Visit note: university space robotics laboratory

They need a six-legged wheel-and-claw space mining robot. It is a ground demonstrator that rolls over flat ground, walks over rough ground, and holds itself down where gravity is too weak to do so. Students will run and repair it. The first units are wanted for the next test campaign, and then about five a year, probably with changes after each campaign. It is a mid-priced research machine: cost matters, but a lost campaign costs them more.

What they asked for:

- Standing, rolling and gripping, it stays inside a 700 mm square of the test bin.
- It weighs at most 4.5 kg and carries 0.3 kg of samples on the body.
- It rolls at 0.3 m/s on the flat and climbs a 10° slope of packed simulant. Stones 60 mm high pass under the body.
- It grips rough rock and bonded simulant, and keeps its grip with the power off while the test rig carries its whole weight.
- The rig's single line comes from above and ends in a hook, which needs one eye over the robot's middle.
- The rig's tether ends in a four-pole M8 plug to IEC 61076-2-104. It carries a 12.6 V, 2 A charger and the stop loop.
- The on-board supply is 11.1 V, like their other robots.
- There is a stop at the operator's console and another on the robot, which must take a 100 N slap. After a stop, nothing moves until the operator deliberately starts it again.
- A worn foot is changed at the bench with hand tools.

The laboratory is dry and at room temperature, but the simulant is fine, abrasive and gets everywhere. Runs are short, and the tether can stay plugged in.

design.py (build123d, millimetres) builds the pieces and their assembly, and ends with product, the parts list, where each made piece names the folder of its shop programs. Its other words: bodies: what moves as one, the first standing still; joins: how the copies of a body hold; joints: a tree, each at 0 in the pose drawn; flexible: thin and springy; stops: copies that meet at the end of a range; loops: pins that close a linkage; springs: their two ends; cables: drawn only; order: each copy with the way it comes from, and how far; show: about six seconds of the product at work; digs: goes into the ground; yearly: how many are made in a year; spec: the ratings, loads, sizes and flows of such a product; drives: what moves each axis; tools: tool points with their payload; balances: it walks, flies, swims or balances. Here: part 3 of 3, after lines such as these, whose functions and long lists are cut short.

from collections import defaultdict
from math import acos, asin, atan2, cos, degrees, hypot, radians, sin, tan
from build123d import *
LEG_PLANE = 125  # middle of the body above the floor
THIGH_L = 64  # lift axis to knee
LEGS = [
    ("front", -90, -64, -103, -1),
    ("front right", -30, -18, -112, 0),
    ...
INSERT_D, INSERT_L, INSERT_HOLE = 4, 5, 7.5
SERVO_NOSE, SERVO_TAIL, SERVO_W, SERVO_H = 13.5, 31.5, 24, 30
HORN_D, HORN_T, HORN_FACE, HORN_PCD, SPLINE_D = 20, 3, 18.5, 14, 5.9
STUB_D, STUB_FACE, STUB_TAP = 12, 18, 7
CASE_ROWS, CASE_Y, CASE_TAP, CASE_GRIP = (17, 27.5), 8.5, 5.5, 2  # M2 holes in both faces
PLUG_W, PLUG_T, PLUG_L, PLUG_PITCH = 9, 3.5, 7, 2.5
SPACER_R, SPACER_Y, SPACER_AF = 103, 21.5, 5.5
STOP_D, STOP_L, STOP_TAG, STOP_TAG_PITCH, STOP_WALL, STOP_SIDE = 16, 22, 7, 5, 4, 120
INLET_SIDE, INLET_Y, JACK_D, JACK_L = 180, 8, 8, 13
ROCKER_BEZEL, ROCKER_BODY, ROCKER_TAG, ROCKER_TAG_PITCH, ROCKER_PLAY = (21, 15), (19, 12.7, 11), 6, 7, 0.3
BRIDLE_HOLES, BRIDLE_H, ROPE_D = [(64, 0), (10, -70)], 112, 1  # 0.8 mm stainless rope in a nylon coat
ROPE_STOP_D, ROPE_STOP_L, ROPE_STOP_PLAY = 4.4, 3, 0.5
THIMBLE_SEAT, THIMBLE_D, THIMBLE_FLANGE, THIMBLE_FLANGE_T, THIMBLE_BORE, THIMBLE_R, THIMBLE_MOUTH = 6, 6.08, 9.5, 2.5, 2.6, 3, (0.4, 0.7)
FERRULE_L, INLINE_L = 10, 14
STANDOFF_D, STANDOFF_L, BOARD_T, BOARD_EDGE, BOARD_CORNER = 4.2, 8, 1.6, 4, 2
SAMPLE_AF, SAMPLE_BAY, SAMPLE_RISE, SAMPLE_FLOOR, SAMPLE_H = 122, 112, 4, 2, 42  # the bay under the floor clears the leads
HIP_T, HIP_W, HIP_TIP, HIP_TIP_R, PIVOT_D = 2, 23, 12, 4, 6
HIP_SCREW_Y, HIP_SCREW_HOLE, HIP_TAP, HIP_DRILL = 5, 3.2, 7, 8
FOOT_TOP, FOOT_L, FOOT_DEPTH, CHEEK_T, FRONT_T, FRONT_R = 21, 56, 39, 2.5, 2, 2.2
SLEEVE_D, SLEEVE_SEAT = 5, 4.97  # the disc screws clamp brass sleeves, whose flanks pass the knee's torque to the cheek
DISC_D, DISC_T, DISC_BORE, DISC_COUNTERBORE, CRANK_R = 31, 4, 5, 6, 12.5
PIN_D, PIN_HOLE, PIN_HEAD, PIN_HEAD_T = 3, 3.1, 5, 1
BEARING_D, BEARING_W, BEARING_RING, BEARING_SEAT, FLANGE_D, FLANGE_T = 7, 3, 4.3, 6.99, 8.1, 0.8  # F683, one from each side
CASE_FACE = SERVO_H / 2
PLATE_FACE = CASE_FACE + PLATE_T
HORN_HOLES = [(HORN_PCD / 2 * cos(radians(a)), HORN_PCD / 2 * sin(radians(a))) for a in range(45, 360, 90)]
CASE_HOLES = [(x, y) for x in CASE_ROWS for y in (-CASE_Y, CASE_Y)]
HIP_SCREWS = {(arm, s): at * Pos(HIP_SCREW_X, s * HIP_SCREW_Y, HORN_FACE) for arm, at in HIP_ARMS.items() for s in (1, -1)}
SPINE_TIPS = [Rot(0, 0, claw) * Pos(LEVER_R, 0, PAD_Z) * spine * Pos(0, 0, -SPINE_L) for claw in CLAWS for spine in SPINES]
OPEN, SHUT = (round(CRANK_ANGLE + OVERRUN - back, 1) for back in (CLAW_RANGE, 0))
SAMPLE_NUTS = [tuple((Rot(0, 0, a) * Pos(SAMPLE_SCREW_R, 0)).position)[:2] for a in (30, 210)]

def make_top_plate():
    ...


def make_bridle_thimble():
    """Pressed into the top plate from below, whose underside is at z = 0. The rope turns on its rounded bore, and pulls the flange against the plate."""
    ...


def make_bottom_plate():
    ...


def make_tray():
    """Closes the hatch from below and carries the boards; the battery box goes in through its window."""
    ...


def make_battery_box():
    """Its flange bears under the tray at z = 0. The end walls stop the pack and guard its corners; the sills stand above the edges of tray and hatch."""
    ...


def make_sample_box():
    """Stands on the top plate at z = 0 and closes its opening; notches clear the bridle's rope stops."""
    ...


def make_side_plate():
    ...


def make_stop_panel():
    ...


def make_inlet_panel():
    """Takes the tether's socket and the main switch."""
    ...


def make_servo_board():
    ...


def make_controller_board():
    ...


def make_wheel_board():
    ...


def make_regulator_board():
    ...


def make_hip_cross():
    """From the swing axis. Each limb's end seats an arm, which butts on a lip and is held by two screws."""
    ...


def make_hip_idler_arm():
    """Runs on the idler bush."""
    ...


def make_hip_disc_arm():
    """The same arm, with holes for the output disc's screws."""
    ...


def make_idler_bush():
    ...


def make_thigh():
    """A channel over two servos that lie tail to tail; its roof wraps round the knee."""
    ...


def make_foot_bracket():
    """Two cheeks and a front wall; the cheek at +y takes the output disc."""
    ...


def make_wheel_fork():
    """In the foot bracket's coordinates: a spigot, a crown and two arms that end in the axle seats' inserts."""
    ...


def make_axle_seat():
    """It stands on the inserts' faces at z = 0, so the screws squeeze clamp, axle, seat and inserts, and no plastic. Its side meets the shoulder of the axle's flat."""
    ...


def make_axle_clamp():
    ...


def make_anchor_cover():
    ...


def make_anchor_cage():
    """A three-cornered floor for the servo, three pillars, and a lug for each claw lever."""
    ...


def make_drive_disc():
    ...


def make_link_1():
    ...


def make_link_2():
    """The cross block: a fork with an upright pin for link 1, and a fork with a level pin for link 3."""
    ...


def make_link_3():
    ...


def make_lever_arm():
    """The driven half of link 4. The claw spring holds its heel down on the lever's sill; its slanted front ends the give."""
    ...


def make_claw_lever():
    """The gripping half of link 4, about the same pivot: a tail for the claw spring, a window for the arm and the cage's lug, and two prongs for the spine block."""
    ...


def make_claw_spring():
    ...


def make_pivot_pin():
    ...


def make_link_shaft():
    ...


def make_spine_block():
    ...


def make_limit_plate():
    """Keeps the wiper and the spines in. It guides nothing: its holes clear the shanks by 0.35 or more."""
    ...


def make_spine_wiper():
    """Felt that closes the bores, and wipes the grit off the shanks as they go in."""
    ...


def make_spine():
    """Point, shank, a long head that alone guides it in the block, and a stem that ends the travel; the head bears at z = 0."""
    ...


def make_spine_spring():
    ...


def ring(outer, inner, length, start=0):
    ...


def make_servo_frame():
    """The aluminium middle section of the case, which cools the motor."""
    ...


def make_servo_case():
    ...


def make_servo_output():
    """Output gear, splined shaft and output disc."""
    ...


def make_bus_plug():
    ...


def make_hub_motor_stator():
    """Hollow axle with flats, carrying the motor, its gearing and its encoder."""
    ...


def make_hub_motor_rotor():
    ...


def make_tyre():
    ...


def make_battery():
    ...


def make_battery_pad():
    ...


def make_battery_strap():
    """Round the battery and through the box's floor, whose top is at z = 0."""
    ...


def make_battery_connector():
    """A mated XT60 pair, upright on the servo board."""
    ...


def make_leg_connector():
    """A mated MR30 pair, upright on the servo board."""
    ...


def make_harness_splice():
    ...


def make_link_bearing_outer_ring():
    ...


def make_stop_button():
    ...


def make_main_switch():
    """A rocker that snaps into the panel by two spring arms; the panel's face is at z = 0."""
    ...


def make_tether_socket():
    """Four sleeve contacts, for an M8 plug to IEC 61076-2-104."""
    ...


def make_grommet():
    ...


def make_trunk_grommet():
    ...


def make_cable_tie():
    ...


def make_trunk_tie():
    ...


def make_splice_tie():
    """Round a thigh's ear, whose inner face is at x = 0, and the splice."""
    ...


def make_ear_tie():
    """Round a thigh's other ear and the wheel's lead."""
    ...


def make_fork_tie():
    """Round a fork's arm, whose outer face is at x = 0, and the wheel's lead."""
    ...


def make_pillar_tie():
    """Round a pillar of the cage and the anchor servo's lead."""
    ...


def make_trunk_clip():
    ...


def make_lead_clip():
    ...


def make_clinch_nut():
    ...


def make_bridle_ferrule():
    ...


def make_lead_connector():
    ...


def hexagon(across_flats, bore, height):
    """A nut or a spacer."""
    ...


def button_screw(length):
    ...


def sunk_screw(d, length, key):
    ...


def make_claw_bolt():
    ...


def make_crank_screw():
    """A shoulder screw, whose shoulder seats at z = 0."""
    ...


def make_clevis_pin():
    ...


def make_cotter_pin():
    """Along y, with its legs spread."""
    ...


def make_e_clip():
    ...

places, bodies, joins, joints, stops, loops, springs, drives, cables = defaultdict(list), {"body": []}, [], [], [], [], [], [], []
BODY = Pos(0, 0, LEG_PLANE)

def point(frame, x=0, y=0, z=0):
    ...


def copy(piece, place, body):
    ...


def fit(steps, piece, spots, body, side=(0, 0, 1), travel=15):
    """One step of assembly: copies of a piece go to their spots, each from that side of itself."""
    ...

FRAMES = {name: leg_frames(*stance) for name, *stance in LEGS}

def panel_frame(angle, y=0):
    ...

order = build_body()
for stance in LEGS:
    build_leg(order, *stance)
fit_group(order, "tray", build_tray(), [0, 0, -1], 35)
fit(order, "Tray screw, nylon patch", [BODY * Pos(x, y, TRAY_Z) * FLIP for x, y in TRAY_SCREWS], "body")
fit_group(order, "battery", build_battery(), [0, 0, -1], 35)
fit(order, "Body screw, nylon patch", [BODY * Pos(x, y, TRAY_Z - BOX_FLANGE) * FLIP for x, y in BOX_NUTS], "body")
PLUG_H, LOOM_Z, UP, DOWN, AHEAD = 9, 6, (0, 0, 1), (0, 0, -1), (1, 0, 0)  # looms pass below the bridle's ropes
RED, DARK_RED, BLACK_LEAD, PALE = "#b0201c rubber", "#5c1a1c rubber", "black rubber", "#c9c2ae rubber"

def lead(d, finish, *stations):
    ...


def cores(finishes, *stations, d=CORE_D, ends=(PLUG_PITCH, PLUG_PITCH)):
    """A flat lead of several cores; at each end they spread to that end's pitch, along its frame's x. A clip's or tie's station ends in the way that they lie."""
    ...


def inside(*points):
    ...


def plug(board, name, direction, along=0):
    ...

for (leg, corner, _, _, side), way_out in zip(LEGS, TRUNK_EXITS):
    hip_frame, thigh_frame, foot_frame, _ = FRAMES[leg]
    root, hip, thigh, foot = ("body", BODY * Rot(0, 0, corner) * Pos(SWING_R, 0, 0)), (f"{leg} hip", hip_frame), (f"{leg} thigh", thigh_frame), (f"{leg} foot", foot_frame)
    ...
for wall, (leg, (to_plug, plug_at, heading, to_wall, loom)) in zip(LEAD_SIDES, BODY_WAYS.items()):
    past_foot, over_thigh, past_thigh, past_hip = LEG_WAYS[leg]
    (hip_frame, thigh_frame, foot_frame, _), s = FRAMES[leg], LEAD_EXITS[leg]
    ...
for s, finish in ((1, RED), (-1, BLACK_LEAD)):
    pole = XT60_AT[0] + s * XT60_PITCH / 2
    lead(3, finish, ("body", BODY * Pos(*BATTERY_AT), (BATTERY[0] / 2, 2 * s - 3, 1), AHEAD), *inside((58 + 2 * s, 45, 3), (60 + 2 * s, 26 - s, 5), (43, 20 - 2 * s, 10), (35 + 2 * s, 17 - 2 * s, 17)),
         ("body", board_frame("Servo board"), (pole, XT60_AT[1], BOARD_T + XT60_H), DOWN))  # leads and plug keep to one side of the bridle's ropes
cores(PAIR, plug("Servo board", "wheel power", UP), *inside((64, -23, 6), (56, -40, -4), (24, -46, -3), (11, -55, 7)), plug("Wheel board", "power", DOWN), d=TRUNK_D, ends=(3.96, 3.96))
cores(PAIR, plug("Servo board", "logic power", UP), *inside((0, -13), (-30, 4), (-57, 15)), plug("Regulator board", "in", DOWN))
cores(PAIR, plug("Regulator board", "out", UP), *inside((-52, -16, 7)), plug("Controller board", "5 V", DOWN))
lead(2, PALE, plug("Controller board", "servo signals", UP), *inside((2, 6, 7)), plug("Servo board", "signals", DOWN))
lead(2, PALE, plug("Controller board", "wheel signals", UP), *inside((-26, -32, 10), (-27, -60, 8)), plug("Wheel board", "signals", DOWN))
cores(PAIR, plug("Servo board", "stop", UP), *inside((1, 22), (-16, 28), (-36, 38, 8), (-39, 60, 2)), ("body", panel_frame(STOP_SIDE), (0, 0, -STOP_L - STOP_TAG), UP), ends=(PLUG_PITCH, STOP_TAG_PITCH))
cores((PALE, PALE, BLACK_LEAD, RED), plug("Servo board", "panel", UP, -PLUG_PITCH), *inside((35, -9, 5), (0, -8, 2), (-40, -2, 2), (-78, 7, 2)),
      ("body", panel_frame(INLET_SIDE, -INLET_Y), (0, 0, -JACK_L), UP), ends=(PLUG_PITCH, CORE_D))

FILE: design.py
cores((RED, RED), plug("Servo board", "panel", UP, 2 * PLUG_PITCH), *inside((43, -12, 7), (18, -17, 9), (-8, -17, 8), (-40, -8, 3), (-76, -8, 2)),
      ("body", panel_frame(INLET_SIDE, INLET_Y), (0, 0, -ROCKER_BODY[2] - ROCKER_TAG), UP), ends=(PLUG_PITCH, ROCKER_TAG_PITCH))

# Lifting bridle: two loops of coated rope that turn in thimbles and cross under the top plate, and an eye above their ferrule.
# A stop crimped on above each thimble keeps the run under the plate taut, 20 mm over the boards, when the rig's line goes slack.
FERRULE, ROPE = BODY * Pos(0, 0, PLATE_FACE + BRIDLE_H), "#a9a9a4 plastic"
for x, y in BRIDLE_HOLES:
    bend, throat = THIMBLE_R + ROPE_D / 2, hypot(x, y) - (THIMBLE_BORE - ROPE_D) / 2
    level, mouth = CASE_FACE - THIMBLE_FLANGE_T - ROPE_D / 2, Vector(throat + 0.3 - ROPE_D / 2, 0, PLATE_FACE)
    fall = mouth - Vector(0.6, 0, PLATE_FACE + BRIDLE_H)
    stop = Location(Plane(mouth, z_dir=-fall)) * Pos(0, 0, ROPE_STOP_D / 2 * fall.X / BRIDLE_H + ROPE_STOP_PLAY)
    half = [(mouth - fall, fall), (point(stop, 0, 0, ROPE_STOP_L / 2), fall), (mouth, fall), ((throat, 0, level + bend), Vector(DOWN)), ((throat - bend, 0, level), -Vector(AHEAD))]
    near, far = (BODY * Rot(0, 0, degrees(atan2(y, x)) + turn) for turn in (0, 180))
    lead(ROPE_D, ROPE, *[("body", near, at, heading) for at, heading in half], *[("body", far, at, -heading) for at, heading in half[::-1]])
    for end in (near, far):
        fit(order, "Rope stop", [end * stop], "body")
lead(ROPE_D, ROPE, *[("body", FERRULE, p) for p in ((0.6, 0, 0), (0.6, 0, FERRULE_L), (4.5, 0, FERRULE_L + 9), (0, 0, FERRULE_L + 15), (-4.5, 0, FERRULE_L + 9), (-0.6, 0, FERRULE_L), (-0.6, 0, 0))])
fit(order, "Sample box", [BODY * Pos(0, 0, PLATE_FACE)], "body", travel=120)  # goes down between the ropes while their ends are still open
fit(order, "Cover screw, nylon patch", [BODY * Pos(x, y, PLATE_FACE + SAMPLE_RISE + SAMPLE_FLOOR) for x, y in SAMPLE_NUTS], "body")
order.append({"put": [copy("Bridle ferrule", FERRULE, "body")], "from": [0, 0, 1], "travel": 30})  # swaged on the ropes' stripped ends, and held up by the test rig's line


def copies(piece, shape):
    return [shape.moved(place) for place in places[piece]]


if __name__ == "__main__":
    assembly = Compound(children=[
        *copies("Bottom plate", make_bottom_plate()),  # Bottom plate
        *copies("Top plate", make_top_plate()),  # Top plate
        *copies("Bridle thimble", make_bridle_thimble()),  # Bridle thimble
        *copies("Tray", make_tray()),  # Tray
        *copies("Battery box", make_battery_box()),  # Battery box
        *copies("Sample box", make_sample_box()),  # Sample box
        *copies("Side plate", make_side_plate()),  # Side plate
        *copies("Stop panel", make_stop_panel()),  # Stop panel
        *copies("Inlet panel", make_inlet_panel()),  # Inlet panel
        *copies("Servo board", make_servo_board()),  # Servo board
        *copies("Controller board", make_controller_board()),  # Controller board
        *copies("Wheel board", make_wheel_board()),  # Wheel board
        *copies("Regulator board", make_regulator_board()),  # Regulator board
        *copies("Hip cross", make_hip_cross()),  # Hip cross
        *copies("Hip disc arm", make_hip_disc_arm()),  # Hip disc arm
        *copies("Hip idler arm", make_hip_idler_arm()),  # Hip idler arm
        *copies("Idler bush", make_idler_bush()),  # Idler bush
        *copies("Thigh", make_thigh()),  # Thigh
        *copies("Foot bracket", make_foot_bracket()),  # Foot bracket
        *copies("Wheel fork", make_wheel_fork()),  # Wheel fork
        *copies("Axle seat", make_axle_seat()),  # Axle seat
        *copies("Axle clamp", make_axle_clamp()),  # Axle clamp
        *copies("Anchor cover", make_anchor_cover()),  # Anchor cover
        *copies("Anchor cage", make_anchor_cage()),  # Anchor cage
        *copies("Drive disc", make_drive_disc()),  # Drive disc
        *copies("Link 1", make_link_1()),  # Link 1
        *copies("Link 2", make_link_2()),  # Link 2
        *copies("Link 3", make_link_3()),  # Link 3
        *copies("Lever arm", make_lever_arm()),  # Lever arm
        *copies("Claw lever", make_claw_lever()),  # Claw lever
        *copies("Claw spring", make_claw_spring()),  # Claw spring
        *copies("Pivot pin", make_pivot_pin()),  # Pivot pin
        *copies("Link shaft", make_link_shaft()),  # Link shaft
        *copies("Spine block", make_spine_block()),  # Spine block
        *copies("Limit plate", make_limit_plate()),  # Limit plate
        *copies("Spine wiper", make_spine_wiper()),  # Spine wiper
        *copies("Spine", make_spine()),  # Spine
        *copies("Spine spring", make_spine_spring()),  # Spine spring
        *copies("Servo case", make_servo_case()),  # Servo case
        *copies("Servo frame", make_servo_frame()),  # Servo frame
        *copies("Servo output", make_servo_output()),  # Servo output
        *copies("Bus plug", make_bus_plug()),  # Bus plug
        *copies("Hub motor stator", make_hub_motor_stator()),  # Hub motor stator
        *copies("Hub motor rotor", make_hub_motor_rotor()),  # Hub motor rotor
        *copies("Tyre", make_tyre()),  # Tyre
        *copies("Battery", make_battery()),  # Battery
        *copies("Battery pad", make_battery_pad()),  # Battery pad
        *copies("Battery strap", make_battery_strap()),  # Battery strap
        *copies("Battery connector", make_battery_connector()),  # Battery connector
        *copies("Leg connector", make_leg_connector()),  # Leg connector
        *copies("Harness splice", make_harness_splice()),  # Harness splice
        *copies("Lead connector", make_lead_connector()),  # Lead connector
        *copies("Grommet", make_grommet()),  # Grommet
        *copies("Trunk grommet", make_trunk_grommet()),  # Trunk grommet
        *copies("Cable tie", make_cable_tie()),  # Cable tie
        *copies("Trunk tie", make_trunk_tie()),  # Trunk tie
        *copies("Splice tie", make_splice_tie()),  # Splice tie
        *copies("Ear tie", make_ear_tie()),  # Ear tie
        *copies("Fork tie", make_fork_tie()),  # Fork tie
        *copies("Pillar tie", make_pillar_tie()),  # Pillar tie
        *copies("Trunk clip", make_trunk_clip()),  # Trunk clip
        *copies("Lead clip", make_lead_clip()),  # Lead clip
        *copies("Clinch nut", make_clinch_nut()),  # Clinch nut
        *copies("Bridle ferrule", make_bridle_ferrule()),  # Bridle ferrule
        *copies("Rope stop", ring(ROPE_STOP_D, ROPE_D, ROPE_STOP_L)),  # Rope stop
        *copies("Main switch", make_main_switch()),  # Main switch
        *copies("Stop button", make_stop_button()),  # Stop button
        *copies("Stop button nut", hexagon(19, STOP_D, 3)),  # Stop button nut
        *copies("Tether socket", make_tether_socket()),  # Tether socket
        *copies("Tether socket nut", hexagon(11, JACK_D, 2)),  # Tether socket nut
        *copies("Spacer", hexagon(SPACER_AF, 3, SERVO_H)),  # Spacer
        *copies("Board standoff", ring(STANDOFF_D, 3, STANDOFF_L)),  # Board standoff
        *copies("Link bearing outer ring", make_link_bearing_outer_ring()),  # Link bearing outer ring
        *copies("Link bearing inner ring", ring(BEARING_RING, PIN_D, BEARING_W, -BEARING_W)),  # Link bearing inner ring
        *copies("Knee sleeve", ring(SLEEVE_D, 3.2, HIP_T)),  # Knee sleeve
        *copies("Insert", ring(INSERT_D, 3, INSERT_L, -INSERT_L)),  # Insert
        *copies("Case screw, nylon patch", sunk_screw(2, 6, 1.3)),  # Case screw, nylon patch
        *copies("Tray screw, nylon patch", button_screw(5)),  # Tray screw, nylon patch
        *copies("Disc screw, nylon patch", button_screw(5)),  # Disc screw, nylon patch
        *copies("Black disc screw, nylon patch", button_screw(5)),  # Black disc screw, nylon patch
        *copies("Body screw, nylon patch", button_screw(8)),  # Body screw, nylon patch
        *copies("Idler screw, nylon patch", button_screw(10)),  # Idler screw, nylon patch
        *copies("Foot screw, nylon patch", button_screw(8)),  # Foot screw, nylon patch
        *copies("Hip screw, nylon patch", button_screw(8)),  # Hip screw, nylon patch
        *copies("Cover screw, nylon patch", button_screw(10)),  # Cover screw, nylon patch
        *copies("Clamp screw, nylon patch", button_screw(20)),  # Clamp screw, nylon patch
        *copies("Washer", ring(7, 3.2, 0.5)),  # Washer
        *copies("Claw bolt, nylon patch", make_claw_bolt()),  # Claw bolt, nylon patch
        *copies("Claw nut", hexagon(5, 2.5, 2)),  # Claw nut
        *copies("Limit plate screw, nylon patch", button_screw(5)),  # Limit plate screw, nylon patch
        *copies("Crank screw, nylon patch", make_crank_screw()),  # Crank screw, nylon patch
        *copies("Clevis pin", make_clevis_pin()),  # Clevis pin
        *copies("Cotter pin", make_cotter_pin()),  # Cotter pin
        *copies("E-clip", make_e_clip()),  # E-clip
    ])


def made(name, material, finish, **more):
    return {name: {"folder": name.lower().replace(" ", "_"), "material": material, "finish": finish, **more}}


def thread(d, pitch, start, end, male=False):
    return {"male": male, "d": d, "pitch": pitch, "from": list(start), "to": list(end)}


def pose(legs, **moves):
    return {f"{leg} {joint}": value for leg in legs for joint, value in moves.items()}


def upright(height):
    """Lift and knee angles that hold every anchor square to the floor, with its spines' points at that height."""
    lift = degrees(asin((height + FOOT_L - SPINE_TIPS[0].position.Z - LEG_PLANE) / THIGH_L))
    moves = {}
    for leg, _, _, slope, side in LEGS:
        if side:
            raised = lift - FRAMES[leg][3]
            moves |= pose([leg], lift=round(raised, 1), knee=round(-90 - slope - raised, 1))
    return moves


def routine(*steps):
    """Steps of (moves, seconds); every servo that a step doesn't move holds its angle."""
    held, show = AT_REST, []
    for moves, seconds in steps:
        held = held | moves
        show.append({"move": held, "seconds": seconds})
    return show


SERVO = "bus servo 12 V 2.9 N m, 345:1 metal gears, two ball bearings, 12-bit magnetic encoder"
HUB_MOTOR = "geared DC hub motor 12 V 0.5 N m 100 rpm with encoder, sealed bearings and 78 mm tyre"
LINK_BEARING = "flanged ball bearing F683ZZ 3 x 7 x 3"

WHITE, BLACK, GREY = "#e6e6e3 plastic", "#1c1c1e plastic", "#3a3836 plastic"
BLACK_ANODISED = "black anodised"
ANCHORS, WHEELS = [leg[0] for leg in LEGS if leg[4]], [leg[0] for leg in LEGS if not leg[4]]
AT_REST = {joint["name"]: 0 for joint in joints if any(drive["joint"] == joint["name"] for drive in drives) and "range" in joint}
SPREAD = {f"{leg} swing": corner - heading for leg, corner, heading, _, side in LEGS if side}  # each anchor straight out from its corner
IN_LINE = {f"{leg} swing": (-heading + 180) % 180 - 90 for leg, _, heading, _, side in LEGS if not side}  # all wheels along y
RAISED, PLANTED = upright(18), upright(-2)

product = {
    "name": "Six-legged wheel-and-claw space mining robot",
    "yearly": 5,
    "pieces": {
        **made("Bottom plate", "aluminium 5052-H32", "aluminium"),
        **made("Top plate", "aluminium 5052-H32", "aluminium"),
        **made("Bridle thimble", "acetal (POM)", WHITE),
        **made("Tray", "aluminium 5052-H32", "aluminium"),
        **made("Battery box", "PETG", GREY),
        **made("Sample box", "PETG", GREY),
        **made("Side plate", "PETG", GREY),
        **made("Stop panel", "PETG", GREY),
        **made("Inlet panel", "PETG", GREY),
        **made("Servo board", "FR4", "black"),
        **made("Controller board", "FR4", "black"),
        **made("Wheel board", "FR4", "black"),
        **made("Regulator board", "FR4", "black"),
        **made("Hip cross", "aluminium 6061-T6", "aluminium", threads=[thread(3, 0.5, point(seat), point(seat, 0, 0, -HIP_TAP)) for seat in HIP_SCREWS.values()]),
        **made("Hip disc arm", "aluminium 5052-H32", BLACK_ANODISED),
        **made("Hip idler arm", "aluminium 5052-H32", BLACK_ANODISED),
        **made("Idler bush", "brass C360", "brass"),
        **made("Thigh", "PETG", WHITE),
        **made("Foot bracket", "PETG", WHITE),
        **made("Wheel fork", "PETG", BLACK),
        **made("Axle seat", "aluminium 6061-T6", "aluminium"),
        **made("Axle clamp", "aluminium 6061-T6", BLACK_ANODISED),
        **made("Anchor cover", "PETG", BLACK),
        **made("Anchor cage", "PETG", BLACK),
        **made("Drive disc", "aluminium 6061-T6", BLACK_ANODISED, threads=[thread(3, 0.5, point(Rot(0, 0, a), CRANK_R, 0, DISC_T), point(Rot(0, 0, a), CRANK_R)) for a in (0, 120, 240)]),
        **made("Link 1", "aluminium 6061-T6", BLACK_ANODISED),
        **made("Link 2", "acetal (POM)", BLACK),
        **made("Link 3", "aluminium 6061-T6", BLACK_ANODISED),
        **made("Lever arm", "PETG", BLACK),
        **made("Claw lever", "PETG", BLACK),
        **made("Claw spring", "spring steel", "steel"),
        **made("Pivot pin", "stainless steel 303", "stainless steel"),
        **made("Link shaft", "stainless steel 303", "stainless steel"),
        **made("Spine block", "PETG", WHITE),
        **made("Limit plate", "stainless steel 304", "stainless steel"),
        **made("Spine wiper", "felt", "white felt"),
        **made("Spine", "stainless steel 420", "stainless steel"),
        **made("Spine spring", "spring steel", "steel"),
        "Servo case": {"bought": SERVO, "material": "PA6-GF30", "finish": BLACK, "grams": 44, "threads": [
            thread(3, 0.5, (0, 0, -STUB_FACE), (0, 0, STUB_TAP - STUB_FACE)),
            *[thread(2, 0.4, (x, y, s * CASE_FACE), (x, y, s * (CASE_FACE - CASE_TAP))) for x, y in CASE_HOLES for s in (1, -1)]]},
        "Servo frame": {"bought": SERVO, "material": "aluminium 6061-T6", "finish": "#a3124f paint", "grams": 5},
        "Servo output": {"bought": SERVO, "material": "steel C45", "finish": "steel", "grams": 6, "threads": [thread(3, 0.5, (x, y, HORN_FACE), (x, y, HORN_FACE - HORN_T)) for x, y in HORN_HOLES]},
        "Bus plug": {"bought": "keyed 3-pole bus servo plug 2.5 mm pitch, 3 A", "material": "PA6", "finish": BLACK, "grams": 0.3},
        "Hub motor stator": {"bought": HUB_MOTOR, "material": "steel C45", "finish": "blackened steel", "grams": 95},
        "Hub motor rotor": {"bought": HUB_MOTOR, "material": "aluminium 6061-T6", "finish": BLACK_ANODISED, "grams": 40},
        "Tyre": {"bought": HUB_MOTOR, "material": "rubber", "finish": "black rubber", "grams": 35},
        "Battery": {"bought": "short lithium polymer battery 11.1 V 2.2 Ah 30 C with protection board and thermistor", "finish": GREY, "grams": 150},
        "Battery pad": {"bought": "self-adhesive non-slip battery pad 76 x 34 x 1", "material": "rubber", "finish": "black rubber", "grams": 3},
        "Battery strap": {"bought": "hook-and-loop strap 12 mm", "material": "fabric", "finish": "black fabric", "grams": 2, "flexible": True},
        "Battery connector": {"bought": "XT60 connector pair 60 A", "material": "PA6", "finish": "#d9b326 plastic", "grams": 7},
        "Leg connector": {"bought": "MR30 3-pole connector pair 15 A", "material": "PA6", "finish": BLACK, "grams": 2.5},
        "Harness splice": {"bought": "3-pole crimp splice connector in a heat-shrink sleeve, 15 A", "material": "PA6", "finish": BLACK, "grams": 1},
        "Lead connector": {"bought": "keyed 6-pole in-line plug and socket, 3 A", "material": "PA6", "finish": WHITE, "grams": 0.8},
        "Grommet": {"bought": "open grommet for a 6 mm hole in a 2 mm wall, bore 2.5", "material": "rubber", "finish": "black rubber", "grams": 0.3},
        "Trunk grommet": {"bought": "split grommet for a 9 mm hole in a 2 mm wall, bore 6.2", "material": "rubber", "finish": "black rubber", "grams": 0.4},
        **{tie: {"bought": "cable tie 2.5 mm", "material": "PA6", "finish": BLACK, "grams": 0.1} for tie in ("Cable tie", "Trunk tie", "Splice tie", "Ear tie", "Fork tie", "Pillar tie")},
        "Trunk clip": {"bought": "steel P-clip with a dipped loop, for a flat cable 6 x 2, M3", "material": "stainless steel 304", "finish": "blackened steel", "grams": 0.6},
        "Lead clip": {"bought": "steel P-clip with a dipped loop, for a 2.5 mm cable, M3", "material": "stainless steel 304", "finish": "blackened steel", "grams": 0.5},
        "Clinch nut": {"bought": "CLINCH M3"},
        "Bridle ferrule": {"bought": "wire rope ferrule 2.5 mm", "material": "aluminium 6061-T6", "finish": "aluminium", "grams": 0.6},
        "Rope stop": {"bought": "crimped stop sleeve for 1 mm wire rope", "material": "aluminium 6061-T6", "finish": "aluminium", "grams": 0.1},
        "Main switch": {"bought": "snap-in rocker switch 21 x 15, on-off, 6 A", "material": "PA6", "finish": BLACK, "grams": 3.5},
        "Stop button": {"bought": "latching emergency stop button 16 mm, 1 NC, 3 A", "material": "PA6", "finish": "red plastic", "grams": 12, "threads": [thread(STOP_D, 1, (0, 0, 0), (0, 0, -8), True)]},
        "Stop button nut": {"bought": "panel nut M16x1", "material": "PA6", "finish": BLACK, "grams": 1, "threads": [thread(STOP_D, 1, (0, 0, 0), (0, 0, 3))]},
        "Tether socket": {"bought": "M8 panel socket, 4 poles, 30 V 4 A", "material": "brass C360", "finish": "nickel", "grams": 4, "threads": [thread(JACK_D, 1, (0, 0, 0), (0, 0, -8), True)]},
        "Tether socket nut": {"bought": "panel nut M8x1", "material": "brass C360", "finish": "nickel", "grams": 1, "threads": [thread(JACK_D, 1, (0, 0, 0), (0, 0, 2))]},
        "Spacer": {"bought": "hexagon spacer M3 x 30, tapped through", "material": "aluminium 6061-T6", "finish": "aluminium", "grams": 1.6, "threads": [thread(3, 0.5, (0, 0, 0), (0, 0, SERVO_H))]},
        "Board standoff": {"bought": "STANDOFF M3x8"},
        "Link bearing outer ring": {"bought": LINK_BEARING, "material": "bearing steel 100Cr6", "finish": "steel", "grams": 0.4},
        "Link bearing inner ring": {"bought": LINK_BEARING, "material": "bearing steel 100Cr6", "finish": "steel", "grams": 0.15},
        "Knee sleeve": {"bought": "round spacer 5 x 3.2 x 2", "material": "brass C360", "finish": "nickel", "grams": 0.2},
        "Insert": {"bought": "INSERT M3x5"},
        "Case screw, nylon patch": {"bought": "ISO10642 M2x6", "finish": "stainless steel"},
        "Tray screw, nylon patch": {"bought": "ISO7380 M3x5", "finish": "stainless steel"},
        "Disc screw, nylon patch": {"bought": "ISO7380 M3x5", "finish": "stainless steel"},
        "Black disc screw, nylon patch": {"bought": "ISO7380 M3x5"},
        "Body screw, nylon patch": {"bought": "ISO7380 M3x8", "finish": "stainless steel"},
        "Idler screw, nylon patch": {"bought": "ISO7380 M3x10"},
        "Foot screw, nylon patch": {"bought": "ISO7380 M3x8"},
        "Hip screw, nylon patch": {"bought": "ISO7380 M3x8", "finish": "stainless steel"},
        "Cover screw, nylon patch": {"bought": "ISO7380 M3x10", "finish": "stainless steel"},
        "Clamp screw, nylon patch": {"bought": "ISO7380 M3x20", "finish": "stainless steel"},
        "Washer": {"bought": "ISO7089 M3"},
        "Claw bolt, nylon patch": {"bought": "ISO4762 M2.5x25", "finish": "stainless steel"},
        "Claw nut": {"bought": "ISO4032 M2.5"},
        "Limit plate screw, nylon patch": {"bought": "ISO7380 M3x5", "finish": "stainless steel"},
        "Crank screw, nylon patch": {"bought": "shoulder screw 4 x 3, M3 x 4", "material": "stainless steel 303", "finish": "stainless steel", "grams": 1.3, "threads": [thread(3, 0.5, (0, 0, 0), (0, 0, -DISC_T), True)]},
        "Clevis pin": {"bought": "clevis pin ISO 2341 B 3 x 14 x 11", "material": "stainless steel 303", "finish": "stainless steel", "grams": 0.9},
        "Cotter pin": {"bought": "split pin ISO 1234 0.8 x 5", "material": "stainless steel 304", "finish": "stainless steel", "grams": 0.02},
        "E-clip": {"bought": "DIN6799 2.3"},
    },
    "bodies": bodies,
    "joins": joins,
    "joints": joints,
    "stops": stops,
    "loops": loops,
    "springs": springs,
    "drives": drives,
    "cables": cables,
    "order": order,
    "balances": True,
    "digs": [f"Spine-{k + 1}" for k in range(len(places["Spine"]))],
    "tools": [{"on": "Sample box-1", "at": point(BODY, 0, 0, PLATE_FACE + SAMPLE_RISE + SAMPLE_FLOOR), "payload_kg": 0.3}],
    "show": routine(
        ({**RAISED, **pose(ANCHORS, claws=OPEN), **SPREAD}, 0.7),  # stand on the wheels and spread the anchors
        (PLANTED, 0.4),
        ({**pose(WHEELS, lift=22, knee=8), **IN_LINE}, 0.8),  # stand on the anchors and point the wheels ahead
        (pose(WHEELS, lift=0, knee=0), 0.4),
        (RAISED, 0.4),
        ({f"{leg} wheel": turn for leg, turn in zip(WHEELS, (540, -540, 540))}, 1.2),
        (PLANTED, 0.5),  # set all nine claws down level
        (pose(ANCHORS, claws=SHUT), 0.9),  # dig the spines in, and lock past dead centre
        (pose(WHEELS, lift=35, knee=25, swing=0), 0.9),  # held by the claws alone
    ),
    "spec": {"grams": 3200, "volts": 11.1},
}
